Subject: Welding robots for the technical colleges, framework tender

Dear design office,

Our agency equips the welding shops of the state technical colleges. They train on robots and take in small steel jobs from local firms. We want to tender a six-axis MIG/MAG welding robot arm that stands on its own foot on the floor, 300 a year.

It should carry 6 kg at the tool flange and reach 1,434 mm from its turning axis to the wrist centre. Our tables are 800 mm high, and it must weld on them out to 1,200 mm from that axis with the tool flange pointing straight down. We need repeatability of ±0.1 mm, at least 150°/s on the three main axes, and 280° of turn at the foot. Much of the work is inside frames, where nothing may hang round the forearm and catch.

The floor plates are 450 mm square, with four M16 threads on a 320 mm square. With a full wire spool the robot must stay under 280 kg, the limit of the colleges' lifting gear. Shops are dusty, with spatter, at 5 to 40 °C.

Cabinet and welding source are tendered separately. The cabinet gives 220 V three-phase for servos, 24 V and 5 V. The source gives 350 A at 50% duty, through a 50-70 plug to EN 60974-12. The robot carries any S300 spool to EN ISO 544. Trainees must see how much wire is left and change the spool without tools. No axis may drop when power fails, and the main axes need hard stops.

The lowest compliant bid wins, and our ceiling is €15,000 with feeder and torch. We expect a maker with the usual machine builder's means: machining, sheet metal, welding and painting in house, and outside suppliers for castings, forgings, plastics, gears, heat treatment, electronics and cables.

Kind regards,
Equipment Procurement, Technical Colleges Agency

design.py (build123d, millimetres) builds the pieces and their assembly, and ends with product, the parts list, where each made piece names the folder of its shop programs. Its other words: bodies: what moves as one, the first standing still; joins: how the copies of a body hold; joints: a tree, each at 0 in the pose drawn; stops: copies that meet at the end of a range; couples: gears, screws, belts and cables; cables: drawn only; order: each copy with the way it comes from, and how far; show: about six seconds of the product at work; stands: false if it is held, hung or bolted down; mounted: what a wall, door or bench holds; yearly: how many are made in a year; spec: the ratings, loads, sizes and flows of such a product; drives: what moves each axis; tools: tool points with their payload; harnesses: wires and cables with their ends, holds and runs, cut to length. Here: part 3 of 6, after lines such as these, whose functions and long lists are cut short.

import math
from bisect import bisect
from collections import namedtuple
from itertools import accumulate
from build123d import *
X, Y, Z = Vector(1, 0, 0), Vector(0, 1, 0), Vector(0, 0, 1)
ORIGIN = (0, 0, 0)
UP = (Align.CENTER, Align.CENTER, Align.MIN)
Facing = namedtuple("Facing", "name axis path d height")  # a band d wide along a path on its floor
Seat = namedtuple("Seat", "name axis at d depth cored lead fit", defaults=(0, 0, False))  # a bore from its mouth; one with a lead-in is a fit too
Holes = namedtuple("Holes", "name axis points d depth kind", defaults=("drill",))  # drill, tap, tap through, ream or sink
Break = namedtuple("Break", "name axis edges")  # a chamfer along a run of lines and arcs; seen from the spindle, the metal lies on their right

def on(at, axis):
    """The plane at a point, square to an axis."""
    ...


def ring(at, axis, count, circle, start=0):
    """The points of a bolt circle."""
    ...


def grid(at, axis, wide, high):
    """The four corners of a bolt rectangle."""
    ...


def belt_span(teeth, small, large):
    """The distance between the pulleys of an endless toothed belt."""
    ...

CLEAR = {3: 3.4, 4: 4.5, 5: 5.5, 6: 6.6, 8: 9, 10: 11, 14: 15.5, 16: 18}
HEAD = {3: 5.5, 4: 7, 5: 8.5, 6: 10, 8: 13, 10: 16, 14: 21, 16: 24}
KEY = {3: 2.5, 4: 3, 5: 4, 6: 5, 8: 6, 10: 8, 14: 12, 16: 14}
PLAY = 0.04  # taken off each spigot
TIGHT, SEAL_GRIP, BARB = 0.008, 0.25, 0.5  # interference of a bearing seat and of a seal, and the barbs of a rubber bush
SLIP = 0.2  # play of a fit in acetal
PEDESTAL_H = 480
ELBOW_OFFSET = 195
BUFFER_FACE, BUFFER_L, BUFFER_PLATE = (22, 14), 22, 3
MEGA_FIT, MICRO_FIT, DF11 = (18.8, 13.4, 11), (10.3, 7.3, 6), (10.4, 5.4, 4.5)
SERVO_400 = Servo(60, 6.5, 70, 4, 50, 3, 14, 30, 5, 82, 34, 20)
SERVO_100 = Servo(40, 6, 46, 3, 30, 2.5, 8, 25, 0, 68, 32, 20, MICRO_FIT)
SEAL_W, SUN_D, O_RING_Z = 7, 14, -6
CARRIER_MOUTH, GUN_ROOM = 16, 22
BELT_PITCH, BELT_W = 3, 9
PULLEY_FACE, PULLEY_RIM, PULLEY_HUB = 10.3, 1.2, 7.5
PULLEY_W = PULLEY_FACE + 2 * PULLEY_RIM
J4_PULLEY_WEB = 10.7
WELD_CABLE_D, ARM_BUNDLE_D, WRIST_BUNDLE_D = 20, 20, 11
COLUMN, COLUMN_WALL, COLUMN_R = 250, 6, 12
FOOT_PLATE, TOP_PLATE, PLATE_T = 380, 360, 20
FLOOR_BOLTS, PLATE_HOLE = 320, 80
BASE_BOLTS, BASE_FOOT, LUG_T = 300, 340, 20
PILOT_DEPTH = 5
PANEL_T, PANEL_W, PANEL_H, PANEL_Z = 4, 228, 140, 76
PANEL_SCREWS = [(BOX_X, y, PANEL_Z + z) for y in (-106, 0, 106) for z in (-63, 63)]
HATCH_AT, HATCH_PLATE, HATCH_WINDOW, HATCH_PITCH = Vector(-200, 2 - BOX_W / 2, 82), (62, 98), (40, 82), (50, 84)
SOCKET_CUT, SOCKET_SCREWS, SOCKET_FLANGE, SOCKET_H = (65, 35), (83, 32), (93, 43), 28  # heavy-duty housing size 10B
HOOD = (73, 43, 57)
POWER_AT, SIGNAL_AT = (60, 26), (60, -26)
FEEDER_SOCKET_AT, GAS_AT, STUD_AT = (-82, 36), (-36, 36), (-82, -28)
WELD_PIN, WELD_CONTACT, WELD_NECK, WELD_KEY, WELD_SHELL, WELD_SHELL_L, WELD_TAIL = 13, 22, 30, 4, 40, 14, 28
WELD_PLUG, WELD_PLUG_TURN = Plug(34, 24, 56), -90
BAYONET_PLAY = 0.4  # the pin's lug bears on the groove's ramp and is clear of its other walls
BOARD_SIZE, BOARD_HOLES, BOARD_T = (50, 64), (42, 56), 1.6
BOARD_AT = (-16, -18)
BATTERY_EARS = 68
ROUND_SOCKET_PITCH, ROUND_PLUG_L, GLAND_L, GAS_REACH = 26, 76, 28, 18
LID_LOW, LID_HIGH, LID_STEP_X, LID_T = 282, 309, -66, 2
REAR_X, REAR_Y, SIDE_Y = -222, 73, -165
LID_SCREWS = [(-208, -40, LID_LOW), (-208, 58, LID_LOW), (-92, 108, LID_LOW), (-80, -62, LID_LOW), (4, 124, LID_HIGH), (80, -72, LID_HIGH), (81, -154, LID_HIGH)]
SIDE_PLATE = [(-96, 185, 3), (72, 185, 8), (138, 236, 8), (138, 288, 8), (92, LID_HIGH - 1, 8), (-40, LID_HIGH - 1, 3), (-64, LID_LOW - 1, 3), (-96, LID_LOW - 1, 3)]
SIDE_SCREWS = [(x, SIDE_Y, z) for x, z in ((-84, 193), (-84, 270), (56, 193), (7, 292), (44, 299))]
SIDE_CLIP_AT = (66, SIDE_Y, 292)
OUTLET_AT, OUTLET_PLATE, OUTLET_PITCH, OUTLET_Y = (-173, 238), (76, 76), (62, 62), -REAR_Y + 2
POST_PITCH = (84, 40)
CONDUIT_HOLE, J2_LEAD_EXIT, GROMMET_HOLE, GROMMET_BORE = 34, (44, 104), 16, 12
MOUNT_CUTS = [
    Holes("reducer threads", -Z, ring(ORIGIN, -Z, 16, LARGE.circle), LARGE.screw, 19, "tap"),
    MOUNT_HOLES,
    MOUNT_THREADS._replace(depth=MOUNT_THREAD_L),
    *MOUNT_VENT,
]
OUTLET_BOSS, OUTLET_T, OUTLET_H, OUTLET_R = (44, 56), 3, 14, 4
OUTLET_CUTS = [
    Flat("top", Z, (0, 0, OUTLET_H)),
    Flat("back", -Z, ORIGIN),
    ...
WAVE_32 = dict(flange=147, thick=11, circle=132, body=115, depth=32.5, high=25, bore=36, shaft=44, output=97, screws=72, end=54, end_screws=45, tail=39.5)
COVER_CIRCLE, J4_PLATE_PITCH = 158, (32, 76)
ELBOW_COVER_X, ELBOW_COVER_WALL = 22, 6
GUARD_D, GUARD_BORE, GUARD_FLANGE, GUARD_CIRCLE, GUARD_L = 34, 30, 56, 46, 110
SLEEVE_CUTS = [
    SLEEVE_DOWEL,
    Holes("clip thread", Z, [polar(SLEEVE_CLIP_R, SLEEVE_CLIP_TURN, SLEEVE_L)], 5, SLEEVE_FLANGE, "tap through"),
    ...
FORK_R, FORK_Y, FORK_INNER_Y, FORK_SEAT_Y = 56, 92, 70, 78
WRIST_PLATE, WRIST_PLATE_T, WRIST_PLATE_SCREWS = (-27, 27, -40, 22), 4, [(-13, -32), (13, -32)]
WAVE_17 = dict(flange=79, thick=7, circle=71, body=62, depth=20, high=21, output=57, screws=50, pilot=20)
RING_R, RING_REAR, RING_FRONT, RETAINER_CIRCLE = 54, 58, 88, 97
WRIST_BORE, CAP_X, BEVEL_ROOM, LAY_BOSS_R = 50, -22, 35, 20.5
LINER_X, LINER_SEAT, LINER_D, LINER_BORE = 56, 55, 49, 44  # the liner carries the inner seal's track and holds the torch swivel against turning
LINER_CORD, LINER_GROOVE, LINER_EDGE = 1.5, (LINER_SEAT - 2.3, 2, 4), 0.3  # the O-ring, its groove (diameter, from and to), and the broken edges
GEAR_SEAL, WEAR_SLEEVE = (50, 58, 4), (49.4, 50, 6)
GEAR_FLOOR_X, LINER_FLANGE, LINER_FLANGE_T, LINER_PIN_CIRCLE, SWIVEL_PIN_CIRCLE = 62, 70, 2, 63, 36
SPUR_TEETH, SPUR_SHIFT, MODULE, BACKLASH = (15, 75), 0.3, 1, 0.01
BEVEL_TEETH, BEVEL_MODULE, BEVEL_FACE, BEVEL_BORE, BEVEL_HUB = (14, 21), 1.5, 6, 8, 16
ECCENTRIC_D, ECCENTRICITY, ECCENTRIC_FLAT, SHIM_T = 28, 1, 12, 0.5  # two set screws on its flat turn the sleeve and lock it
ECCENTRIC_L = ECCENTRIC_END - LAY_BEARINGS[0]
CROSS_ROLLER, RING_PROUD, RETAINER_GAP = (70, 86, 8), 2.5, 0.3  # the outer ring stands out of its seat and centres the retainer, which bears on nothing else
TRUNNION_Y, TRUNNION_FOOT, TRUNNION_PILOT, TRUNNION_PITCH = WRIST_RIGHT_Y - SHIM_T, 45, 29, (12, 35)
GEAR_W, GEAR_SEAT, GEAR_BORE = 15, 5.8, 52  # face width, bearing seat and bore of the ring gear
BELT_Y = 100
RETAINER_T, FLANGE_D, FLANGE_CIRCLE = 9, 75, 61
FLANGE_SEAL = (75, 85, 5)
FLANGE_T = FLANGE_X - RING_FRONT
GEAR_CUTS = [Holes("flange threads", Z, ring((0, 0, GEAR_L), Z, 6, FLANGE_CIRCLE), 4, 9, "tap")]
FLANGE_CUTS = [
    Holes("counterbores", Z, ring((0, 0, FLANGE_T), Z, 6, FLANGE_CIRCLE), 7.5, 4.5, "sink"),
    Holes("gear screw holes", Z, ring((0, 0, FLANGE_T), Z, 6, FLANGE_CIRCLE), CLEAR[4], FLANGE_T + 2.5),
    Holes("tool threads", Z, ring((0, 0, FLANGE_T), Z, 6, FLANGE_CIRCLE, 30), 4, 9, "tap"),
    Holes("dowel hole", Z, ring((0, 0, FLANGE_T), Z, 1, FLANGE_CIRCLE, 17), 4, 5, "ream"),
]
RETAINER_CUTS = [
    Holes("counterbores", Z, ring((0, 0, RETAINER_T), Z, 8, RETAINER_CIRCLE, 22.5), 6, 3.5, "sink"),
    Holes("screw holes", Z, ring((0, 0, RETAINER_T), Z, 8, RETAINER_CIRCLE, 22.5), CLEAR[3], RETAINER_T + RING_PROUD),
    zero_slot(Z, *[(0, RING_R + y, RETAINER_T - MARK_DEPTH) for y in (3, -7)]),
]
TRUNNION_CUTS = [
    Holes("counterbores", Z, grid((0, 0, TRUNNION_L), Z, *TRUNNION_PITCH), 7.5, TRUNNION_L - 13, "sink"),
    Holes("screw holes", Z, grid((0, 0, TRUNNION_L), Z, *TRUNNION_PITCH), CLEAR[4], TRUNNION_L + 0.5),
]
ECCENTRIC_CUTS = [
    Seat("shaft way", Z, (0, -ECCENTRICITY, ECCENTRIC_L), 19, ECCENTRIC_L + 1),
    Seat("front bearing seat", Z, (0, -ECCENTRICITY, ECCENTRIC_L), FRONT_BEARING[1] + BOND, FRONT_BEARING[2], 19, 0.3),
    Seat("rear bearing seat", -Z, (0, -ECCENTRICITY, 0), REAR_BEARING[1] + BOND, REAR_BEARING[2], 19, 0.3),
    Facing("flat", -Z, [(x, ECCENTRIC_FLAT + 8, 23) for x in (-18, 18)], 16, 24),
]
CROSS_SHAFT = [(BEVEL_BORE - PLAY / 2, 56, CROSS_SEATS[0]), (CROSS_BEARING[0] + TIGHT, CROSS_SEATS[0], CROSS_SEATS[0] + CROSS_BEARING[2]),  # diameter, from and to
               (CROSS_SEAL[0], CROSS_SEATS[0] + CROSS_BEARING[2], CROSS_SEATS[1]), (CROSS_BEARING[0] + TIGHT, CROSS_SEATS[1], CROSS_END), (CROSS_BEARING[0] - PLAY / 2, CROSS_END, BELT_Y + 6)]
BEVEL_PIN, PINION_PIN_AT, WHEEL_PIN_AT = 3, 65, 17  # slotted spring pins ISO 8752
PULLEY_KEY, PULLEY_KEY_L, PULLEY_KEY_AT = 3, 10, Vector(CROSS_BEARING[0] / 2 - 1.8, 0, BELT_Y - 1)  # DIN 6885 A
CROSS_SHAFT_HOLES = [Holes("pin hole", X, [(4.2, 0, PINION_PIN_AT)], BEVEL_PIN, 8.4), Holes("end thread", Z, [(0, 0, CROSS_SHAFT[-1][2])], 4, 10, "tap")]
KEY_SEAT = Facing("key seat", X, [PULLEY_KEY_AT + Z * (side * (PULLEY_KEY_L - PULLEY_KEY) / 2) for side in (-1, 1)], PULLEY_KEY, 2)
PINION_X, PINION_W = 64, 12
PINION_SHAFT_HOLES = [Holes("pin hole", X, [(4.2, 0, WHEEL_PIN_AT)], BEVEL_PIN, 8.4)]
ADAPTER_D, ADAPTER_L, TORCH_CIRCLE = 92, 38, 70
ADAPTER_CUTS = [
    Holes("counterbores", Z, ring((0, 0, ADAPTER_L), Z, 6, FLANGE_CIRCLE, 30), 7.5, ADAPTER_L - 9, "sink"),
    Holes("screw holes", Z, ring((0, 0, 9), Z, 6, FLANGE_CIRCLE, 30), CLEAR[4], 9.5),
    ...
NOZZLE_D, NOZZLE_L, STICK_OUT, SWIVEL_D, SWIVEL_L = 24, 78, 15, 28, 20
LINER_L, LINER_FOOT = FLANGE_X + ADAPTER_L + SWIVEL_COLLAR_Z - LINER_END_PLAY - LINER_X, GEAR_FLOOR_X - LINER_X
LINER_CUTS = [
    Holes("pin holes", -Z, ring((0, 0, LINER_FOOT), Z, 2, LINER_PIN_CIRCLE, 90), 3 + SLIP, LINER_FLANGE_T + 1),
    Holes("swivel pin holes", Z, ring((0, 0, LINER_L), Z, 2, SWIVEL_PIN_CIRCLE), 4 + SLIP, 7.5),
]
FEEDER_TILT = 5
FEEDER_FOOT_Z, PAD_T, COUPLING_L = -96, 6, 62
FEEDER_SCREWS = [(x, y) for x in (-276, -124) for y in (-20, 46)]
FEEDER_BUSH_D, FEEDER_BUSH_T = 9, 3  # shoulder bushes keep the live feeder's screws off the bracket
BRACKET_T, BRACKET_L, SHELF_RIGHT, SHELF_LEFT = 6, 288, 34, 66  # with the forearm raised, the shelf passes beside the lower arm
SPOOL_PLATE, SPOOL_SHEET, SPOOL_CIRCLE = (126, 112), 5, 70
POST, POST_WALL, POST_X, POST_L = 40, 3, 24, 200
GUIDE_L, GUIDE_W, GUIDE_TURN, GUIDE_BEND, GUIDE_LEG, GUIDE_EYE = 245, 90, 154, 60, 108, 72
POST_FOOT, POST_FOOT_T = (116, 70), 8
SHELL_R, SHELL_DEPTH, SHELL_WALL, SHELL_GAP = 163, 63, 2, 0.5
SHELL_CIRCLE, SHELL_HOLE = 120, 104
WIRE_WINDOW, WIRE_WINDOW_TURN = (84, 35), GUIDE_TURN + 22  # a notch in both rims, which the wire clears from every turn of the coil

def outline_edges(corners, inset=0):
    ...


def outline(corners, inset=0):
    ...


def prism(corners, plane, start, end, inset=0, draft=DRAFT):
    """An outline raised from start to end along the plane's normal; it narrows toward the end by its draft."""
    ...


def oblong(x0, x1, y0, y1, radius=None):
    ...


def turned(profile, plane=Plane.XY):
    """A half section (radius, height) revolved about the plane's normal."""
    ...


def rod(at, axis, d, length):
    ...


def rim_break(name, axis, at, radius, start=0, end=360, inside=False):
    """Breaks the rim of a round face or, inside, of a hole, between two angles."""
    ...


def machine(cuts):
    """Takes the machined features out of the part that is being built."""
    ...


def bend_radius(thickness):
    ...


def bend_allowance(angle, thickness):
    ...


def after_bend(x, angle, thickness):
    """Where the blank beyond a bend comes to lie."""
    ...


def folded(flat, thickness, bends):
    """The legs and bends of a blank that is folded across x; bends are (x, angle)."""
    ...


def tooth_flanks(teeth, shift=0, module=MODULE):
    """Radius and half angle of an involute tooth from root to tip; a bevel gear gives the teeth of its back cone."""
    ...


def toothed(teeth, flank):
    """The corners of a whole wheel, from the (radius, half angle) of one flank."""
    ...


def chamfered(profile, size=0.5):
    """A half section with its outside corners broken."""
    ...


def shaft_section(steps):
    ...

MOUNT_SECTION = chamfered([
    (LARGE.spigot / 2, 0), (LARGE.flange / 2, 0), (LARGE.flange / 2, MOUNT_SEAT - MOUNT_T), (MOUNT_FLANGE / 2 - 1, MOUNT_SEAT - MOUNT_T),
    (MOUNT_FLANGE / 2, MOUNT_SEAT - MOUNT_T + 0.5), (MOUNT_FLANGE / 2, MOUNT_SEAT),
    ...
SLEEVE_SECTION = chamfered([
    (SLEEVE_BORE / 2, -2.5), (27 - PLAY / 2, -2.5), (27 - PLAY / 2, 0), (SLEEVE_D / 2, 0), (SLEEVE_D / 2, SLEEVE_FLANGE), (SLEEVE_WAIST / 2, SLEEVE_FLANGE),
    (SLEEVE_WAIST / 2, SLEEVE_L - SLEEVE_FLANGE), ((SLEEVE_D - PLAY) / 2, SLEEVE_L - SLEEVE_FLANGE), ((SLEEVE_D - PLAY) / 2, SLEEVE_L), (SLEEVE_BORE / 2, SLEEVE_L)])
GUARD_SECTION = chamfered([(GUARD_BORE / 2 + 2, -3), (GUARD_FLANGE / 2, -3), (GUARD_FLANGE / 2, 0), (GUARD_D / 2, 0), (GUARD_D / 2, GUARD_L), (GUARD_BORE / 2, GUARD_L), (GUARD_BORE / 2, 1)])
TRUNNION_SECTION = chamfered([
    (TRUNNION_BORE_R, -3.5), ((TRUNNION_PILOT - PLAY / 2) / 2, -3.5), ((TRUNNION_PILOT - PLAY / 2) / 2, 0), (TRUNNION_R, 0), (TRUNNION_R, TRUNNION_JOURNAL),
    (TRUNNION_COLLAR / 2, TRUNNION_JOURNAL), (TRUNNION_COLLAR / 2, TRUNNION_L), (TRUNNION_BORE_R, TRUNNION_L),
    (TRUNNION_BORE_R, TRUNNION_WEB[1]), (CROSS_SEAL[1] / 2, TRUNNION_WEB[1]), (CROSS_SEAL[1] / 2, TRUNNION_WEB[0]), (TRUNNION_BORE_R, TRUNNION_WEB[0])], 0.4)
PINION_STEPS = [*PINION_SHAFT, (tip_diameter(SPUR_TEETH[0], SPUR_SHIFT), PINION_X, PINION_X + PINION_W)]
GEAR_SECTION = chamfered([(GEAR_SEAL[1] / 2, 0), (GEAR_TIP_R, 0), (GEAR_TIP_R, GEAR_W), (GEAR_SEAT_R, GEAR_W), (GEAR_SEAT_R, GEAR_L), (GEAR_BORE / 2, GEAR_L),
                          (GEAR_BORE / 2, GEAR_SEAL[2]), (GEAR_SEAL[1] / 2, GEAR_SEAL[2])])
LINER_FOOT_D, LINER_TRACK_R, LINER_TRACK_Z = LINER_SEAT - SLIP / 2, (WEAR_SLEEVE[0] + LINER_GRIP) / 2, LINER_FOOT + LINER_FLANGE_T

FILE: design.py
LINER_SECTION = chamfered([
    (LINER_BORE / 2 + 3, 0), (LINER_FOOT_D / 2, 0), (LINER_FOOT_D / 2, LINER_GROOVE[1]), *[(LINER_GROOVE[0] / 2, z) for z in LINER_GROOVE[1:]], (LINER_FOOT_D / 2, LINER_GROOVE[2]),
    (LINER_FOOT_D / 2, LINER_FOOT), (LINER_FLANGE / 2, LINER_FOOT), (LINER_FLANGE / 2, LINER_TRACK_Z), (LINER_TRACK_R, LINER_TRACK_Z), (LINER_TRACK_R, LINER_TRACK_Z + WEAR_SLEEVE[2]),
    (LINER_D / 2, LINER_TRACK_Z + WEAR_SLEEVE[2] + 2), (LINER_D / 2, LINER_L), ((SWIVEL_D + SLIP) / 2, LINER_L), ((SWIVEL_D + SLIP) / 2, LINER_L - 10), (LINER_BORE / 2, LINER_L - 10),
    (LINER_BORE / 2, 6)], LINER_EDGE)
ECCENTRIC_SECTION = chamfered(oblong(0, (ECCENTRIC_D - PLAY / 2) / 2, 0, ECCENTRIC_L))
RETAINER_SECTION = chamfered([(40.5, 0), ((CROSS_ROLLER[1] + PLAY) / 2, 0), ((CROSS_ROLLER[1] + PLAY) / 2, RETAINER_GAP - RING_PROUD), (RING_R - 0.5, RETAINER_GAP - RING_PROUD),
                              (RING_R - 0.5, RETAINER_T), (FLANGE_SEAL[1] / 2, RETAINER_T), (FLANGE_SEAL[1] / 2, 3), (40.5, 3)])
FLANGE_SECTION = chamfered([(WRIST_BORE / 2, -2), ((CROSS_ROLLER[0] - PLAY) / 2, -2), ((CROSS_ROLLER[0] - PLAY) / 2, 0), (FLANGE_D / 2, 0), (FLANGE_D / 2, FLANGE_T), (WRIST_BORE / 2, FLANGE_T)])
ADAPTER_SECTION = chamfered([(WRIST_BORE / 2, 0), (FLANGE_D / 2 + PLAY, 0), (FLANGE_D / 2 + PLAY, -2), (ADAPTER_D / 2, -2), (ADAPTER_D / 2, 24), (ADAPTER_D / 2 - 5, 27),
                             (ADAPTER_D / 2 - 5, ADAPTER_L), (WRIST_BORE / 2, ADAPTER_L)])


def turned_piece(half_section, cuts=(), gear=None):
    """gear: teeth, shift and the two ends of the toothed length."""
    with BuildPart() as piece:
        with BuildSketch(Plane.XZ):
            Polygon(*half_section, align=None)
        revolve(axis=Axis.Z)
        if gear:
            teeth, shift, start, end = gear
            flank = tooth_flanks(teeth, shift)
            with BuildSketch(Plane.XY.offset(start)):
                Circle(flank[-1][0] + 2)
                Polygon(*toothed(teeth, [*flank[:-1], (flank[-1][0] + 0.02, flank[-1][1])]), align=None, mode=Mode.SUBTRACT)
            extrude(amount=end - start, mode=Mode.SUBTRACT)
        machine(cuts)
    return piece.part


PINION_TEETH = (SPUR_TEETH[0], SPUR_SHIFT, PINION_X, PINION_X + PINION_W)
GEAR_TEETH = (SPUR_TEETH[1], -SPUR_SHIFT, 0, GEAR_W)
GUARD_CUTS = [Holes("screw holes", -Z, ring((0, 0, -3), Z, 3, GUARD_CIRCLE, 30), CLEAR[4], 4)]


def make_motor_mount():
    return turned_piece(MOUNT_SECTION, MOUNT_CUTS)


def make_j4_sleeve():
    return turned_piece(SLEEVE_SECTION, SLEEVE_CUTS)


def make_guard_tube():
    return turned_piece(GUARD_SECTION, GUARD_CUTS)


def make_wrist_liner():
    return turned_piece(LINER_SECTION, LINER_CUTS)


def make_eccentric_sleeve():
    return turned_piece(ECCENTRIC_SECTION, ECCENTRIC_CUTS)


def make_trunnion():
    return turned_piece(TRUNNION_SECTION, TRUNNION_CUTS)


def make_cross_shaft():
    return turned_piece(shaft_section(CROSS_SHAFT), [*CROSS_SHAFT_HOLES, KEY_SEAT])


def make_pinion_shaft():
    return turned_piece(shaft_section(PINION_STEPS), PINION_SHAFT_HOLES, PINION_TEETH)


def make_ring_gear():
    return turned_piece(GEAR_SECTION, GEAR_CUTS, GEAR_TEETH)


def make_bearing_retainer():
    return turned_piece(RETAINER_SECTION, RETAINER_CUTS)


def make_tool_flange():
    return turned_piece(FLANGE_SECTION, FLANGE_CUTS)


def make_torch_adapter():
    return turned_piece(ADAPTER_SECTION, ADAPTER_CUTS)


def make_outlet_cover():
    with BuildPart() as cover:
        with BuildSketch():
            RectangleRounded(*OUTLET_PLATE, OUTLET_R)
        extrude(amount=OUTLET_H)
        machine(OUTLET_CUTS)
    return cover.part


# Tube, plate and sheet


def square_tube(side, wall, radius, length):
    with BuildPart() as tube:
        with BuildSketch():
            RectangleRounded(side, side, radius)
            RectangleRounded(side - 2 * wall, side - 2 * wall, radius - wall, mode=Mode.SUBTRACT)
        extrude(amount=length)
    return tube.part


def make_pedestal_column():
    return square_tube(COLUMN, COLUMN_WALL, COLUMN_R, PEDESTAL_H - 2 * PLATE_T)


def make_spool_post():
    return square_tube(POST, POST_WALL, 2 * POST_WALL, POST_L)


# A blank: thickness, outline, round holes (diameter, points), slots (width, travel, points), windows, bends, and what is drilled after cutting
Sheet = namedtuple("Sheet", "thickness corners holes slots windows bends cuts", defaults=((), (), (), (), ()))


def centred(wide, high, radius, at=(0, 0)):
    return oblong(at[0] - wide / 2, at[0] + wide / 2, at[1] - high / 2, at[1] + high / 2, radius)


def tapped_sheet(name, points, d, thickness):
    return Holes(name, Z, [(*tuple(p)[:2], thickness) for p in points], d, thickness, "tap through")


def blank(sheet):
    flat = lambda points: [tuple(p)[:2] for p in points]
    with BuildSketch() as cut:
        add(outline(sheet.corners))
        for d, points in sheet.holes:
            with Locations(*flat(points)):
                Circle(d / 2, mode=Mode.SUBTRACT)
        for wide, travel, points in sheet.slots:
            with Locations(*flat(points)):
                SlotCenterToCenter(travel, wide, mode=Mode.SUBTRACT)
        for window in sheet.windows:
            add(outline(window), mode=Mode.SUBTRACT)
    return cut.face()


def plate_breaks(sheet):
    """The outline, centre hole and bolt holes of a pedestal plate, on both sides."""
    bolts = sheet.cuts[0]
    return [cut for axis, z in ((Z, sheet.thickness), (-Z, 0)) for cut in (
        Break("outline", axis, [on((0, 0, z), -axis) * edge for edge in outline_edges(sheet.corners)]),
        rim_break("centre hole", axis, (0, 0, z), PLATE_HOLE / 2, inside=True),
        *[rim_break("bolt hole", axis, (x, y, z), bolts.d / 2, inside=True) for x, y, _ in bolts.points])]


def sheet_piece(sheet, breaks=()):
    flat = blank(sheet)
    with BuildPart() as piece:
        if sheet.bends:
            add(folded(flat, sheet.thickness, sheet.bends))
        else:
            extrude(flat, sheet.thickness, dir=Z)
        machine([*sheet.cuts, *breaks])
    return piece.part


HOLD_DOWN_HOLES = Holes("hold-down holes", Z, ring((0, 0, PLATE_T), Z, 2, 200), 8, PLATE_T + 1)  # inside the column
FOOT_SHEET = Sheet(PLATE_T, centred(FOOT_PLATE, FOOT_PLATE, 15), [(PLATE_HOLE, [ORIGIN])],
                   cuts=[Holes("anchor holes", Z, grid((0, 0, PLATE_T), Z, FLOOR_BOLTS, FLOOR_BOLTS), CLEAR[16], PLATE_T + 1), HOLD_DOWN_HOLES])
TOP_SHEET = Sheet(PLATE_T, centred(TOP_PLATE, TOP_PLATE, 15), [(PLATE_HOLE, [ORIGIN])],
                  cuts=[tapped_sheet("robot threads", grid(ORIGIN, Z, BASE_BOLTS, BASE_BOLTS), 16, PLATE_T), HOLD_DOWN_HOLES])

SOCKET_THREADS = [p for at in (POWER_AT, SIGNAL_AT) for p in grid(at, Z, *SOCKET_SCREWS)]
BOARD_THREADS = grid(BOARD_AT, Z, *BOARD_HOLES)
BATTERY_THREADS = [(0, y) for y in (-BATTERY_EARS / 2, BATTERY_EARS / 2)]
ROUND_SOCKET_THREADS = grid(FEEDER_SOCKET_AT, Z, ROUND_SOCKET_PITCH, ROUND_SOCKET_PITCH)
PANEL_SHEET = Sheet(PANEL_T, centred(PANEL_W, PANEL_H, 6),
                    [(CLEAR[5], [(y, z - PANEL_Z) for x, y, z in PANEL_SCREWS]), (24.5, [FEEDER_SOCKET_AT]), (14.3, [GAS_AT]), (WELD_NECK + 0.3, [STUD_AT])],
                    windows=[*[centred(*SOCKET_CUT, 3, at) for at in (POWER_AT, SIGNAL_AT)], centred(WELD_KEY + 1, WELD_KEY + 0.3, 0, (STUD_AT[0] + WELD_NECK / 2, STUD_AT[1]))],
                    cuts=[tapped_sheet("socket threads", SOCKET_THREADS, 4, PANEL_T), tapped_sheet("small threads", BOARD_THREADS + ROUND_SOCKET_THREADS, 3, PANEL_T)])
HATCH_SHEET = Sheet(PANEL_T, centred(*HATCH_PLATE, 6), [(CLEAR[4], grid(ORIGIN, Z, *HATCH_PITCH))], cuts=[tapped_sheet("battery threads", BATTERY_THREADS, 3, PANEL_T)])
SHIM_SHEET = Sheet(SHIM_T, centred(TRUNNION_FOOT, TRUNNION_FOOT, TRUNNION_FOOT / 2 - 1), [(TRUNNION_PILOT + 0.3, [ORIGIN]), (CLEAR[4], grid(ORIGIN, Z, *TRUNNION_PITCH))])

LID_SETBACK = LID_T * math.tan(math.radians(22.5))
LID_SLOPE = (LID_HIGH - LID_LOW) * math.sqrt(2) - 3 * LID_SETBACK
LID_BEND = LID_STEP_X - 2 * LID_SETBACK + bend_allowance(45, LID_T) / 2
LID_GAIN = LID_SLOPE + 2 * bend_allowance(45, LID_T) - 3 * LID_SETBACK - (LID_HIGH - LID_LOW)  # the step lengthens the blank by this
LID_PLAN = [(REAR_X + 1, REAR_Y - 1, 11), (REAR_X + 1, 1 - REAR_Y, 11), (-127, 1 - REAR_Y, 5), (-115, -107, 29), (-97, -119, 5), (-97, SIDE_Y, 6), (92, SIDE_Y, 8),
            (92, -30, 8), (71, -17, 4), (71, 66, 3), (56, 66, 3), (56, 137, 6), (-79, 137, 23), (-119, 99, 39), (-127, REAR_Y - 1, 5)]


def unfolded(points):
    return [(x + LID_GAIN * (x > LID_STEP_X), *rest) for x, *rest in points]


LID_SHEET = Sheet(LID_T, unfolded(LID_PLAN), [(6, unfolded(LID_SCREWS)), (GROMMET_HOLE, unfolded([J2_LEAD_EXIT]))],
                  windows=[unfolded(centred(20, GROMMET_BORE, 0, (J2_LEAD_EXIT[0] + 10, J2_LEAD_EXIT[1])))],  # the lid slides off the leads of J2
                  bends=[(LID_BEND, 45), (LID_BEND + LID_SLOPE + bend_allowance(45, LID_T), -45)])
SIDE_SHEET = Sheet(LID_T, SIDE_PLATE, [(CLEAR[5], [(x, z) for x, y, z in (*SIDE_SCREWS, SIDE_CLIP_AT)])])
J4_PLATE_SHEET = Sheet(BRACKET_T, centred(64, 92, 8), [(SERVO_400.pilot + 0.3, [ORIGIN])], [(CLEAR[5], 4, grid(ORIGIN, Z, *J4_PLATE_PITCH))],
                       cuts=[tapped_sheet("motor threads", ring(ORIGIN, Z, 4, SERVO_400.circle, 45), SERVO_400.screw, BRACKET_T)])
WRIST_PLATE_SHEET = Sheet(WRIST_PLATE_T, oblong(*WRIST_PLATE, 7), [(SERVO_100.pilot + 0.3, [ORIGIN])], [(CLEAR[4], 5, WRIST_PLATE_SCREWS)],
                          cuts=[tapped_sheet("motor threads", ring(ORIGIN, Z, 4, SERVO_100.circle, 45), SERVO_100.screw, WRIST_PLATE_T)])

# Feeder bracket: x runs down from the J4 axis, then back along the shelf
SHELF_ANGLE = 90 - FEEDER_TILT
SHELF_DROP = (PAD_T - FEEDER_FOOT_Z) / math.cos(math.radians(FEEDER_TILT)) + BRACKET_T * math.tan(math.radians(FEEDER_TILT))
SHELF_BEND = SHELF_DROP - bend_radius(BRACKET_T) * math.tan(math.radians(SHELF_ANGLE / 2)) + bend_allowance(SHELF_ANGLE, BRACKET_T) / 2
BRACKET_ON_ELBOW = Plane(origin=(ELBOW_COVER_X, 0, ELBOW_OFFSET), x_dir=-Z, z_dir=-X).location
FEEDER_ON_ELBOW = Pos(ELBOW_COVER_X, 0, ELBOW_OFFSET) * Rot(0, -FEEDER_TILT, 0)


def on_shelf(x, y):
    """Where a point under the feeder lies in the bracket's blank."""
    return ((BRACKET_ON_ELBOW * after_bend(SHELF_BEND, SHELF_ANGLE, BRACKET_T)).inverse() * FEEDER_ON_ELBOW * Pos(x, y, 0)).position


BRACKET_PLAN = [(-82, -60, 30), (-62, -124, 14), (62, -124, 14), (76, -SHELF_LEFT, 8), *[(on_shelf(-BRACKET_L, 0).X, y, 10) for y in (-SHELF_LEFT, SHELF_RIGHT)],
                (80, SHELF_RIGHT, 8), (66, 66, 16), (0, 86, 90), (-66, 66, 16), (-82, 14, 60)]
BRACKET_SHEET = Sheet(BRACKET_T, BRACKET_PLAN,
                      [(GUARD_FLANGE + 6, [ORIGIN]), (CLEAR[5], ring(ORIGIN, Z, 4, COVER_CIRCLE, 45)), (FEEDER_BUSH_D + 0.4, [on_shelf(*p) for p in FEEDER_SCREWS])], bends=[(SHELF_BEND, SHELF_ANGLE)])
PAD_SHEET = Sheet(PAD_T, oblong(2 - BRACKET_L, -100, -SHELF_RIGHT, 60, 6), [(CLEAR[6], FEEDER_SCREWS)])

# Spool plate: x runs down from the spindle, then along the flange that sits on the post
SPOOL_BEND = SPOOL_PLATE[1] / 2 - bend_radius(SPOOL_SHEET) + bend_allowance(90, SPOOL_SHEET) / 2
SPOOL_SHEET_PLATE = Sheet(SPOOL_SHEET, oblong(-SPOOL_PLATE[1] / 2, SPOOL_BEND + POST + 8, -SPOOL_PLATE[0] / 2, SPOOL_PLATE[0] / 2, 4),
                          [(CLEAR[8], ring(ORIGIN, Z, 3, SPOOL_CIRCLE, 30)), (14, [ORIGIN])], bends=[(SPOOL_BEND, 90)])
EYE_PITCH = 58
EYE_SCREWS = [(0, y) for y in (-EYE_PITCH / 2, EYE_PITCH / 2)]
GUIDE_SHEET = Sheet(SPOOL_SHEET, oblong(-50, GUIDE_L + GUIDE_LEG, -GUIDE_W / 2, GUIDE_W / 2, 4),
                    [(CLEAR[8], ring(ORIGIN, Z, 3, SPOOL_CIRCLE, 60 - GUIDE_TURN)), (32, [(GUIDE_L + GUIDE_EYE, 0)]), (CLEAR[6], [(GUIDE_L + GUIDE_EYE, y) for x, y in EYE_SCREWS])],
                    bends=[(GUIDE_L, -GUIDE_BEND)])
EYE_SHEET = Sheet(PAD_T, centred(64, 96, 6), [(16.3, [ORIGIN]), (CLEAR[6], EYE_SCREWS)])
POST_FOOT_SHEET = Sheet(POST_FOOT_T, centred(*POST_FOOT, 8), [(CLEAR[8], grid(ORIGIN, Z, *POST_PITCH))])


def make_pedestal_foot():
    return sheet_piece(FOOT_SHEET, plate_breaks(FOOT_SHEET))


def make_pedestal_top():
    return sheet_piece(TOP_SHEET, plate_breaks(TOP_SHEET))


def make_connector_panel():
    return sheet_piece(PANEL_SHEET)


def make_battery_hatch():
    return sheet_piece(HATCH_SHEET)


def make_trunnion_shim():
    return sheet_piece(SHIM_SHEET)


def make_turret_lid():
    return sheet_piece(LID_SHEET)


def make_side_plate():
    return sheet_piece(SIDE_SHEET)

def make_j4_motor_plate():
    return sheet_piece(J4_PLATE_SHEET)


def make_wrist_motor_plate():
    return sheet_piece(WRIST_PLATE_SHEET)


def make_feeder_bracket():
    return sheet_piece(BRACKET_SHEET)


def make_feeder_pad():
    return sheet_piece(PAD_SHEET)


def make_spool_plate():
    return sheet_piece(SPOOL_SHEET_PLATE)


def make_guide_arm():
    return sheet_piece(GUIDE_SHEET)


def make_guide_insulator():
    return sheet_piece(EYE_SHEET)


def make_post_foot():
    return sheet_piece(POST_FOOT_SHEET)


# Spool shells: z = 0 on the rim


def wire_window(turn):
    wide, deep = WIRE_WINDOW
    return Facing("wire window", -Z, [Vector(SHELL_R - 5, side * (wide / 2 - 10), deep).rotate(Axis.Z, turn) for side in (1, -1)], 20, deep + 1)


INNER_SHELL_HOLES = Holes("screw holes", Z, ring((0, 0, SHELL_DEPTH), Z, 3, SHELL_CIRCLE, 60), 6, 4)
OUTER_SHELL_HOLES = Holes("stud hole", Z, [(0, 0, SHELL_DEPTH)], CLEAR[8], 4)
INNER_SHELL_CUTS = [Seat("hub hole", -Z, (0, 0, SHELL_DEPTH - 3), SHELL_HOLE, 3.3), wire_window(WIRE_WINDOW_TURN - 180), INNER_SHELL_HOLES]
OUTER_SHELL_CUTS = [wire_window(-WIRE_WINDOW_TURN), OUTER_SHELL_HOLES]


def shell_form(wall=0, skirt=0):
    """The outside of a spool shell, or with its wall the inside."""
    return turned([(0, -skirt), (SHELL_R - wall + 5 * skirt / SHELL_DEPTH, -skirt), (SHELL_R - 5 - wall, SHELL_DEPTH - wall, 22 - wall), (0, SHELL_DEPTH - wall)])


def spool_shell(cuts):
    with BuildPart() as shell:
        add(shell_form())
        add(shell_form(SHELL_WALL), mode=Mode.SUBTRACT)
        machine(cuts)
    return shell.part


def make_inner_spool_shell():
    return spool_shell(INNER_SHELL_CUTS)


def make_outer_spool_shell():
    return spool_shell(OUTER_SHELL_CUTS)


def make_encoder_board():
    with BuildPart() as board:
        with BuildSketch():
            Rectangle(*BOARD_SIZE)
            with GridLocations(*BOARD_HOLES, 2, 2):
                Circle(1.6, mode=Mode.SUBTRACT)
        extrude(amount=BOARD_T)
    return board.part




def screw_body(d, length, head, key, socket_top, socket_depth):
    with BuildPart() as screw:
        with BuildSketch(Plane.XZ):
            Polygon((0, -length), (d / 2 - 0.4, -length), (d / 2, 0.4 - length), (d / 2, 0), *head, (0, socket_top), align=None)
        revolve(axis=Axis.Z)
        with BuildSketch(Plane.XY.offset(socket_top)):
            RegularPolygon(key / 2, 6, major_radius=False)
        extrude(amount=-socket_depth, mode=Mode.SUBTRACT)
    return screw.part


def make_cap_screw(d, length):
    r = HEAD[d] / 2
    return screw_body(d, length, [(r, 0), (r, 0.9 * d), (r - 0.1 * d, d)], KEY[d], d, 0.55 * d)


def make_button_screw(d, length):
    return screw_body(d, length, [(0.95 * d, 0), (0.95 * d, 0.08 * d), (0.86 * d, 0.22 * d), (0.39 * d, 0.55 * d)], {3: 2, 4: 2.5, 5: 3}[d], 0.55 * d, 0.35 * d)


def make_set_screw(d, length):
    return screw_body(d, length, [], d / 2, 0, 0.4 * length)


def hexagon(across, z0, z1):
    corners = [tuple(p)[:2] for p in ring(ORIGIN, Z, 6, across / math.cos(math.pi / 6))]
    return prism(corners, Plane.XY, z0, z1, draft=0)


def fitting(half_section, *more, less=()):
    """A turned body with what stands on it and what is taken out of it."""
    with BuildPart() as part:
        if half_section:
            add(turned(half_section))
        for solid in more:
            add(solid)
        if less:
            add(list(less), mode=Mode.SUBTRACT)
    return part.part


def block(x0, x1, y0, y1, z0, z1, radius=None):
    return prism(oblong(x0, x1, y0, y1, radius), Plane.XY, z0, z1, draft=0)


def make_hexagon_bolt():
    return fitting([(0, -20), (3.4, -20), (4, -19.4), (4, 0), (0, 0)], hexagon(13, 0, 5.3))


def make_self_locking_nut():
    return fitting([(0, 5.2), (4.7, 5.2), (4, 7), (0, 7)], hexagon(10, 0, 5.2), less=[rod(ORIGIN, Z, 6, 7)])


def make_washer(bore, outside, thickness):
    return fitting(oblong(bore / 2, outside / 2, 0, thickness))


def make_dowel(d, length):
    return fitting(shaft_section([(d, 0, length)]))


def make_spring_pin(d, length):
    """As it sits in its hole, from z = 0 downward."""
    wall = d / 5
    return fitting(oblong(d / 2 - wall, d / 2, -length, 0), less=[block(0, d, -0.3 * wall, 0.3 * wall, -length, 0)])


def make_parallel_key():
    with BuildPart() as key:
        with BuildSketch():
            SlotOverall(PULLEY_KEY_L, PULLEY_KEY, rotation=90)
        extrude(amount=PULLEY_KEY)
    return key.part


def make_shoulder_bush():
    bore, r = CLEAR[6] / 2, FEEDER_BUSH_D / 2
    return fitting([(bore, 0.2 - BRACKET_T), (r, 0.2 - BRACKET_T), (r, 0), (8, 0), (8, FEEDER_BUSH_T), (bore, FEEDER_BUSH_T)])


def make_standoff(d, across, length, stud):
    return fitting(None, hexagon(across, 0, length), rod(ORIGIN, -Z, d, stud), less=[rod((0, 0, length), -Z, d, 0.75 * length)])


def make_grease_nipple(d, across):
    """The cone head of DIN 71412."""
    return fitting([(1.25, -5.5), (d / 2 - 0.6, -5.5), (d / 2, -4.9), (d / 2, 3), (2.45, 4.4), (2.45, 5.8), (3.25, 6.8), (3.25, 7.9), (1.6, 10.5), (0, 10.5), (0, 0), (1.25, 0)], hexagon(across, 0, 3))


def make_o_ring(bore, thick):
    with BuildPart() as cord:
        Torus((bore - thick) / 2, thick / 2)
    return cord.part


def make_shaft_seal(shaft, outside, wide):
    r, h = shaft / 2, (outside + SEAL_GRIP - shaft) / 2
    shape = [(0.2, 0), (0.93, 0), (1, 0.1), (1, 0.9), (0.93, 1), (0.72, 1), (0.72, 0.28), (0.4, 0.28), (0.35, 0.5), (0.42, 0.9), (0.2, 0.95), (0, 0.72), (0.18, 0.28)]
    return fitting([(r + a * h, b * wide) for a, b in shape])


def race_radius(bore, outside):
    return bore / 2 + (outside - bore) * (0.16 if bore < 20 else 0.25)


def make_inner_ring(bore, outside, wide):
    r = race_radius(bore, outside)
    rollers = [(r, wide * 0.3), (r + wide * 0.2, wide / 2), (r, wide * 0.7)] if bore > 20 else []
    return fitting([(bore / 2, 0), (r, 0), *rollers, (r, wide), (bore / 2, wide)])


def make_outer_ring(bore, outside, wide):
    r, rim = race_radius(bore, outside) + 0.1, outside / 2
    track = [(r, wide * 0.7), (r + wide * 0.2, wide / 2), (r, wide * 0.3)] if bore > 20 else []
    return fitting([(r, 0), (rim - 0.3, 0), (rim, 0.3), (rim, wide - 0.3), (rim - 0.3, wide), (r, wide), *track])


# Servo motors: z = 0 on the flange face, the shaft toward +z, the leads toward +y


def servo_section(servo, z0, z1):
    """The square body, its corners relieved for the screws."""
    half, notch = servo.frame / 2, servo.circle / 2 / math.sqrt(2) - HEAD[servo.screw] / 2 - 1
    quarter = [(half, notch, 1), (notch, notch, servo.screw / 2), (notch, half, 1)]
    return prism([(*tuple(Vector(x, y).rotate(Axis.Z, 90 * k))[:2], r) for k in range(4) for x, y, r in quarter], Plane.XY, z0, z1, draft=0)


def encoder_radius(servo):
    return min(servo.frame * 0.4, 37)


def servo_outlets(servo):
    """Where the power socket and the encoder socket sit."""
    return (0, servo.frame / 2, -servo.stator + servo.frame * 0.2), (0, encoder_radius(servo), -servo.stator - servo.brake - servo.encoder / 2)


def socket_mouth(at, wide, high, depth):
    """The recess of a socket that faces +y."""
    return block(-wide / 2, wide / 2, at[1] - depth, at[1] + 1, at[2] - high / 2, at[2] + high / 2)


def make_servo_stator(servo):
    half, wall = servo.frame / 2, servo.flange
    with BuildPart() as stator:
        add(servo_section(servo, -servo.stator, -wall))
        with BuildSketch(Plane.XY.offset(-2 * wall)):  # cooling grooves
            with PolarLocations(half, 4), GridLocations(0, servo.frame / 6, 1, 3):
                Rectangle(servo.frame / 25, servo.frame / 25)
        extrude(amount=2 * wall + servo.frame * 0.35 - servo.stator, mode=Mode.SUBTRACT)
        add(block(-half, half, -half, half, -wall, 0) & rod(ORIGIN, -Z, servo.circle + 2.4 * servo.screw, wall))
        add(rod(ORIGIN, Z, servo.pilot - PLAY, servo.spigot))
        add(rod((0, 0, -1.5 * wall), -Z, servo.frame * 0.5, servo.stator - 2.5 * wall), mode=Mode.SUBTRACT)
        if servo.socket:
            add(socket_mouth(servo_outlets(servo)[0], *servo.socket), mode=Mode.SUBTRACT)
        Hole(servo.shaft / 2 + 0.03)
        with PolarLocations(servo.circle / 2, 4, 45):
            Hole(CLEAR[servo.screw] / 2)
    return stator.part


def make_servo_rotor(servo):
    r, core, disc, wall, tail = servo.shaft / 2, servo.frame * 0.25 - 0.5, servo.frame * 0.3, servo.flange, -servo.stator
    front, rear = -1.5 * wall - 0.2, tail + wall + 0.2
    with BuildPart() as rotor:
        add(turned([(0, tail - servo.brake - 8), (r, tail - servo.brake - 8), (r, tail - 8), (disc, tail - 8), (disc, tail - 4), (r, tail - 4), (r, rear), (core, rear),
                    (core, front), (r, front), (r, servo.reach - 0.5), (r - 0.5, servo.reach), (0, servo.reach)]))
        if servo.key:
            add(block(r - 2, r + servo.key * 0.4, -servo.key / 2, servo.key / 2, servo.reach * 0.45, servo.reach - 1))
        else:
            add(block(r - 0.5, r + 1, -r, r, 5, servo.reach), mode=Mode.SUBTRACT)
        if servo.shaft > 15:
            add(rod((0, 0, servo.reach), -Z, 5, 16), mode=Mode.SUBTRACT)
    return rotor.part


def make_servo_brake(servo):
    top = (0, 0, -servo.stator)
    return fitting(None, servo_section(servo, -servo.stator - servo.brake, -servo.stator),
                   less=[rod(top, -Z, servo.frame * 0.6 + 1, 8.3), rod(top, -Z, servo.shaft + 1, servo.brake)])


def make_servo_encoder(servo):
    top, r = -servo.stator - servo.brake, encoder_radius(servo)
    return fitting([(0, top - servo.encoder), (r, top - servo.encoder, 3), (r, top), (r - 8, top), (r - 8, top - 10), (0, top - 10)],
                   less=[socket_mouth(servo_outlets(servo)[1], *DF11)] if servo.socket else ())


def make_angled_plug(plug):
    """A circular plug on its socket; the cable leaves toward +x."""
    d, high, reach = plug
    return fitting([(0, 0), (0.4 * d, 0), (0.4 * d, 0.2 * high), (d / 2, 0.2 * high), (d / 2, high / 2), (0.44 * d, high / 2), (0.44 * d, high + 0.44 * d, d / 4), (0, high + 0.44 * d)],
                   turned([(0, 0), (0.34 * d, 0), (0.34 * d, reach - 10), (0.4 * d, reach - 10), (0.4 * d, reach), (0, reach)], on((0, 0, high), X)))


# Cycloidal reducers: z = 0 on the flange's seat, the output toward +z


def make_cycloid_case(reducer):
    bore, body, rim = reducer.output / 2 + 0.1, (reducer.spigot - PLAY) / 2, reducer.flange / 2
    top, groove = reducer.high - PILOT_DEPTH - 2, O_RING_Z
    with BuildPart() as case:
        add(turned([(bore, -reducer.sunk), (body - 1, -reducer.sunk), (body, 1 - reducer.sunk), (body, groove - 1.4), (body - 1.6, groove - 1.4), (body - 1.6, groove + 1.4),
                    (body, groove + 1.4), (body, 0), (rim, 0), (rim, reducer.thick), (body, reducer.thick), (body, top), (bore, top),
                    (bore, reducer.thick), (bore + 5, reducer.thick), (bore + 5, 0), (bore, 0)]))
        with PolarLocations(reducer.circle / 2, 16):
            Hole(CLEAR[reducer.screw] / 2)
    return case.part


def make_cycloid_carrier(reducer, screws, d, depth):
    """Output flange, cycloid discs, crankshafts and planet gears."""
    r, crank = (reducer.output - PLAY) / 2, reducer.output * 0.27
    with BuildPart() as carrier:
        add(turned([(12, 10 - reducer.back), (r, 10 - reducer.back), (r, 0.1), (r + 4.8, 0.1), (r + 4.8, reducer.thick - 0.1), (r, reducer.thick - 0.1),
                    (r, reducer.high - 0.8), (r - 0.8, reducer.high), (CARRIER_MOUTH / 2, reducer.high), (CARRIER_MOUTH / 2, reducer.high - 4), (12, reducer.high - 4)]))
        for y in (-crank, crank):
            add(turned([(0, 0), (crank - SUN_D / 2 - 0.3, 0), (crank - SUN_D / 2 - 0.3, 8), (9, 8), (9, 11), (0, 11)], on((0, y, -reducer.back), Z)))
        add([rod((u, v, reducer.high), -Z, d, depth) for u, v in screws], mode=Mode.SUBTRACT)
    return carrier.part


def input_gear_tip(reducer):
    return reducer.motor - reducer.back + 9


def make_input_gear(reducer, servo):
    """z = 0 on the motor's flange face."""
    start, shoulder, tip, bore = servo.spigot + 2, reducer.motor - reducer.back - 1.5, input_gear_tip(reducer), servo.shaft / 2 + 0.01
    return fitting([(bore, start), (reducer.shank / 2, start), (reducer.shank / 2, shoulder - 2), (reducer.shank / 2 - 1, shoulder), (SUN_D / 2, shoulder), (SUN_D / 2, tip),
                    (CLEAR[5] / 2, tip), (CLEAR[5] / 2, servo.reach), (bore, servo.reach)],
                   less=[block(0, bore + servo.key * 0.45, -servo.key / 2 - 0.01, servo.key / 2 + 0.01, start, servo.reach)])


# Strain wave units: z = 0 on the flange, the output toward +z


def make_j4_reducer_housing():
    w = WAVE_32
    body, room, bore = (w["body"] - PLAY) / 2, w["output"] / 2 + 0.1, w["shaft"] / 2 + 0.1
    return fitting([(bore, -w["depth"]), (body, -w["depth"]), (body, 0), (w["flange"] / 2, 0), (w["flange"] / 2, w["thick"]), (body, w["thick"]), (body, w["high"] - 2),
                    (body - 1, w["high"] - 1), (room, w["high"] - 1), (room, 17), (room + 4, 13), (room, 9), (room, 2), (41, 2), (41, -22), (bore, -22)],
                   less=[rod(p, Z, CLEAR[5], w["thick"]) for p in ring(ORIGIN, Z, 12, w["circle"])])


def make_j4_reducer_output():
    w = WAVE_32
    r, bore = w["output"] / 2, w["shaft"] / 2 + 0.1
    return fitting([(bore, 2.2), (39.8, 2.2), (39.8, -20), (40.7, -20), (40.7, 2.2), (r, 2.2), (r, 9), (r + 4, 13), (r, 17), (r, w["high"]), (27, w["high"]), (27, w["high"] - 3), (bore, w["high"] - 3)],
                   less=[rod(p, -Z, 5, 7.5) for p in ring((0, 0, w["high"]), Z, 12, w["screws"])])


def make_j4_wave_generator():
    w = WAVE_32
    r, end = w["shaft"] / 2, (w["end"] - PLAY) / 2
    return fitting([(w["bore"] / 2, -w["tail"]), (end, -w["tail"]), (end, -w["depth"] - 0.2), (r, -w["depth"] - 0.2), (r, -21.8), (r + 4, -21.8), (39.5, -19), (39.5, -9), (r, -7), (r, w["high"] - 3),
                    (w["bore"] / 2, w["high"] - 3)], less=[rod(p, Z, 4, 6.5) for p in ring((0, 0, -w["tail"]), Z, 6, w["end_screws"])])


def make_j5_reducer_housing():
    w = WAVE_17
    body, room = (w["body"] - PLAY) / 2, w["output"] / 2 + 0.1
    return fitting([(4.05, -w["thick"]), (w["flange"] / 2, -w["thick"]), (w["flange"] / 2, 0), (body, 0), (body, w["depth"] - 0.5), (body - 0.5, w["depth"]), (room, w["depth"]),
                    (room, 16), (room + 1, 15), (room, 14), (room, 10), (22, 10), (22, 0), (4.05, 0)],
                   less=[rod(p, -Z, CLEAR[3], w["thick"]) for p in ring(ORIGIN, Z, 8, w["circle"], 22.5)])


def make_j5_reducer_output():
    w = WAVE_17
    r, pilot = w["output"] / 2, (w["pilot"] - PLAY) / 2
    return fitting([(0, 10.2), (21, 10.2), (21, 1), (21.7, 1), (21.7, 10.2), (r, 10.2), (r, 14), (r + 1, 15), (r, 16), (r, w["high"]), (pilot, w["high"]), (pilot, w["high"] + 2.5),
                    (pilot - 0.5, w["high"] + 3), (0, w["high"] + 3)], less=[rod(p, -Z, 4, 8) for p in ring((0, 0, w["high"]), Z, 16, w["screws"])])


def make_j5_wave_generator():
    end = FORK_SEAT_Y - BELT_Y - 6
    return fitting([(0, end), (4, end), (4, 0.2), (8, 0.2), (20.7, 1.5), (20.7, 7), (4, 7), (4, 10), (0, 10)], less=[block(3.5, 5, -4, 4, end, end + 12)])


def pulley_radius(teeth):
    return teeth * BELT_PITCH / (2 * math.pi)


def set_screw_height(hub):
    """From the middle of a pulley's teeth."""
    return -(PULLEY_W + PULLEY_HUB) / 2 if hub else 0


def make_pulley(teeth, bore, hub=0, key=0, boss=0):
    """z = 0 in the middle of the teeth, the hub below. A hub that is only a short boss is clamped by a screw in the shaft's end; a bore over 20 is bolted on."""
    tip = pulley_radius(teeth) - 0.381
    with BuildPart() as pulley:
        with BuildSketch(Plane.XY.offset(-PULLEY_FACE / 2)):
            Polygon(*toothed(teeth, [(tip - 1.28, math.pi / teeth - 0.6 / tip), (tip, math.pi / teeth - 1.1 / tip)]), align=None)
        extrude(amount=PULLEY_FACE)
        with Locations((0, 0, -PULLEY_W / 2), (0, 0, PULLEY_FACE / 2)):
            Cylinder(tip + 2, PULLEY_RIM, align=UP)
        if hub:
            add(rod((0, 0, -PULLEY_W / 2), -Z, hub, boss or PULLEY_HUB))
        Hole(bore / 2 + 0.01)
        if key:
            add(block(0, bore / 2 + key * 0.45, -key / 2 - 0.01, key / 2 + 0.01, -20, 20), mode=Mode.SUBTRACT)
        if bore > 20:
            add(rod((0, 0, -PULLEY_W / 2), Z, WAVE_32["end"], PULLEY_W - J4_PULLEY_WEB), mode=Mode.SUBTRACT)
            with PolarLocations(WAVE_32["end_screws"] / 2, 6):
                Hole(CLEAR[4] / 2)
        elif not boss:
            add(rod((0, 0, set_screw_height(hub)), X, 4, tip + 10), mode=Mode.SUBTRACT)
    return pulley.part


def make_belt(teeth, small, large):
    """The back of the belt, from the driven pulley at the origin to the motor pulley on +x; its teeth lie in the pulleys' grooves"""
    span = belt_span(teeth, small, large)
    with BuildPart() as belt:
        with BuildSketch(Plane.XY.offset(-BELT_W / 2)):
            for beyond, mode in ((0.8, Mode.ADD), (-0.38, Mode.SUBTRACT)):
                r1, r2 = pulley_radius(large) + beyond, pulley_radius(small) + beyond
                lean = math.asin((r1 - r2) / span)
                (x1, y1), (x2, y2) = (r1 * math.sin(lean), r1 * math.cos(lean)), (span + r2 * math.sin(lean), r2 * math.cos(lean))
                with BuildLine():
                    ThreePointArc((x1, y1), (-r1, 0), (x1, -y1))
                    Line((x1, -y1), (x2, -y2))
                    ThreePointArc((x2, -y2), (span + r2, 0), (x2, y2))
                    Line((x2, y2), (x1, y1))
                make_face(mode=mode)
        extrude(amount=BELT_W)
    return belt.part


def make_bevel_gear(teeth, mate, end, pin_z):
    """The apex at the origin, the hub toward +z."""
    cone, length = math.atan2(teeth, mate), BEVEL_MODULE * math.hypot(teeth, mate) / 2
    back_teeth, small, bore, hub = teeth / math.cos(cone), 1 - BEVEL_FACE / length, BEVEL_BORE, BEVEL_HUB

    def on_back_cone(radius):
        over = radius - BEVEL_MODULE * back_teeth / 2
        return BEVEL_MODULE * teeth / 2 + over * math.cos(cone), BEVEL_MODULE * mate / 2 - over * math.sin(cone)

    flank = [(*on_back_cone(r), a / math.cos(cone)) for r, a in tooth_flanks(back_teeth, 0, BEVEL_MODULE)]
    (root_r, root_z, root_a), (sunk_r, sunk_z) = flank[0], on_back_cone(BEVEL_MODULE * (back_teeth / 2 - 1.6))
    normal = Vector(math.sin(cone), 0, math.cos(cone))
    side = [Vector(r * math.cos(a), r * math.sin(a), z) for r, z, a in [(sunk_r, sunk_z, root_a), *flank[1:]]]
    side = [p * (length / p.dot(normal)) for p in side]
    corners = side + [Vector(p.X, -p.Y, p.Z) for p in side[::-1]]
    tooth = Solid.make_loft([Wire.make_polygon([p * scale for p in corners]) for scale in (small + 0.01, 0.99)], ruled=True)
    with BuildPart() as gear:
        add(turned([(bore / 2, root_z * small), (root_r * small, root_z * small), (root_r, root_z), (hub / 2, root_z + 1), (hub / 2, end - 0.5), (6, end - 0.5), (6, end), (bore / 2, end)]))
        add([tooth.rotate(Axis.Z, 360 * k / teeth) for k in range(teeth)])
        add(rod((-hub, 0, pin_z), X, BEVEL_PIN, 2 * hub), mode=Mode.SUBTRACT)
    return gear.part


def make_sealing_cap():
    r = (BEVEL_ROOM + SEAL_GRIP) / 2
    return fitting([(0, 0), (r, 0), (r, 6.5), (r - 0.6, 7), (r - 2, 7), (r - 2, 1.5), (0, 1.5)])


def make_buffer_plate():
    return fitting(None, prism(centred(*BUFFER_FACE, 2), Plane.XY, 0, BUFFER_PLATE, draft=0), less=[rod(ORIGIN, Z, CLEAR[4], BUFFER_PLATE)])


def make_stop_buffer():
    """The pad that is bonded on the plate."""
    return fitting(None, prism(centred(*BUFFER_FACE, 2), Plane.XY, BUFFER_PLATE, BUFFER_L, draft=0), less=[rod(ORIGIN, Z, 8, BUFFER_L)])


# Connectors and cable fittings: z = 0 on the face that carries them


def make_heavy_duty_socket(pin):
    (a, b), (long, wide, _) = SOCKET_FLANGE, HOOD
    levers = [block(x - 5, x + 5, y, y + 2, 12, SOCKET_H + 12) for x in (-22, 22) for y in (-wide / 2 - 2, wide / 2)]
    return fitting(None, block(-a / 2, a / 2, -b / 2, b / 2, 0, 4, 4), block(-long / 2, long / 2, -wide / 2, wide / 2, 4, SOCKET_H, 5), block(-30, 30, -16, 16, -12, 0, 2), *levers,
                   rod((*pin, SOCKET_H), Z, 4, 12), less=[rod(p, Z, CLEAR[4], 4) for p in grid(ORIGIN, Z, *SOCKET_SCREWS)])


def make_heavy_duty_hood(pin):
    long, wide, high = HOOD
    with BuildPart() as hood:
        add(block(-long / 2, long / 2, -wide / 2, wide / 2, SOCKET_H, SOCKET_H + high, 5))
        fillet(hood.edges().group_by(Axis.Z)[-1], 4)
        add(rod((*pin, SOCKET_H), Z, 4.4, 13), mode=Mode.SUBTRACT)
    return hood.part


def make_hood_gland():
    return fitting([(0, 0), (13, 0), (13, 22, 4), (9, GLAND_L), (0, GLAND_L)], hexagon(29, 0, 5), hexagon(29, 10, 19))


def make_round_socket():
    half = ROUND_SOCKET_PITCH / 2 + 4
    return fitting([(0, -14), (12, -14), (12, 10), (14.5, 10), (14.5, 24), (0, 24)], block(-half, half, -half, half, 0, 3, 4),
                   less=[rod(p, Z, CLEAR[3], 3) for p in grid(ORIGIN, Z, ROUND_SOCKET_PITCH, ROUND_SOCKET_PITCH)])


def make_round_plug():
    return fitting([(0, 24), (13.5, 24), (13.5, 52), (10, 62), (10, ROUND_PLUG_L), (0, ROUND_PLUG_L)])


def make_bulkhead(d, across, panel, reach, bore):
    """A fitting that goes through a panel; its lock nut comes from behind."""
    return fitting([(bore / 2, -panel - 14), (d / 2, -panel - 14), (d / 2, reach - 2), (d / 2 - 1.5, reach), (bore / 2, reach)], hexagon(across, 0, 6))


def make_guide_coupling():
    """Its bell mouth leads the wire in without an edge."""
    rear = -PAD_T - 14
    return fitting(None, make_bulkhead(16, 22, PAD_T, COUPLING_L, 3), less=[turned([(0, rear - 1), (8, rear - 1), (1.4, rear + 6, 22), (1.4, rear + 18), (0, rear + 18)])])


def make_current_inlet():
    """The front insulating shell, with its keyed and threaded neck."""
    bore, neck, rear = WELD_CONTACT / 2, WELD_NECK / 2, -PANEL_T - WELD_SHELL_L
    return fitting([(bore, -WELD_TAIL), (neck - 1, -WELD_TAIL), (neck - 1, rear), (neck, rear), (neck, 0), (WELD_SHELL / 2, 0), (WELD_SHELL / 2, WELD_SHELL_L, 3), (bore, WELD_SHELL_L)],
                   block(neck - 1, neck + WELD_KEY / 2, -WELD_KEY / 2, WELD_KEY / 2, 0.5 - PANEL_T, 0))


def make_current_inlet_nut():
    """The rear insulating shell."""
    return fitting(oblong(WELD_NECK / 2, WELD_SHELL / 2, 0, 4), hexagon(36, 4, WELD_SHELL_L - 2), less=[rod(ORIGIN, Z, WELD_NECK, WELD_SHELL_L)])


def bayonet_lug(play=0):
    return block(0, WELD_PIN / 2 + 2 + play, -2 - play, 2 + play, -20 - play, -16)


def make_current_contact():
    """The cable is clamped in its rear end."""
    return fitting(oblong(0, WELD_CONTACT / 2, -WELD_TAIL, WELD_SHELL_L),
                   less=[rod((0, 0, WELD_SHELL_L), -Z, WELD_PIN, 26), Pos(Z=WELD_SHELL_L) * Rot(Z=WELD_PLUG_TURN) * bayonet_lug(BAYONET_PLAY)])


def make_current_pin():
    """The plug's brass body: the pin with its bayonet lug, and the square head that the sleeve turns."""
    return fitting(shaft_section([(WELD_PIN - PLAY, -24, 6)]), bayonet_lug(), block(-8, 8, -8, 8, 4, WELD_PLUG.high + 6))


def make_current_plug():
    return fitting(None, make_angled_plug(WELD_PLUG), less=[make_current_pin()])


def make_lock_nut(d, across):
    return fitting(None, hexagon(across, 0, 5), less=[rod(ORIGIN, Z, d, 5)])


def make_cable_gland():
    return fitting([(13, -10), (16, -10), (16, 22, 3), (13, GLAND_L), (WELD_CABLE_D / 2, GLAND_L), (WELD_CABLE_D / 2, GLAND_L - 8), (13, GLAND_L - 8)], hexagon(36, 0, 5).cut(rod(ORIGIN, Z, 30, 5)))
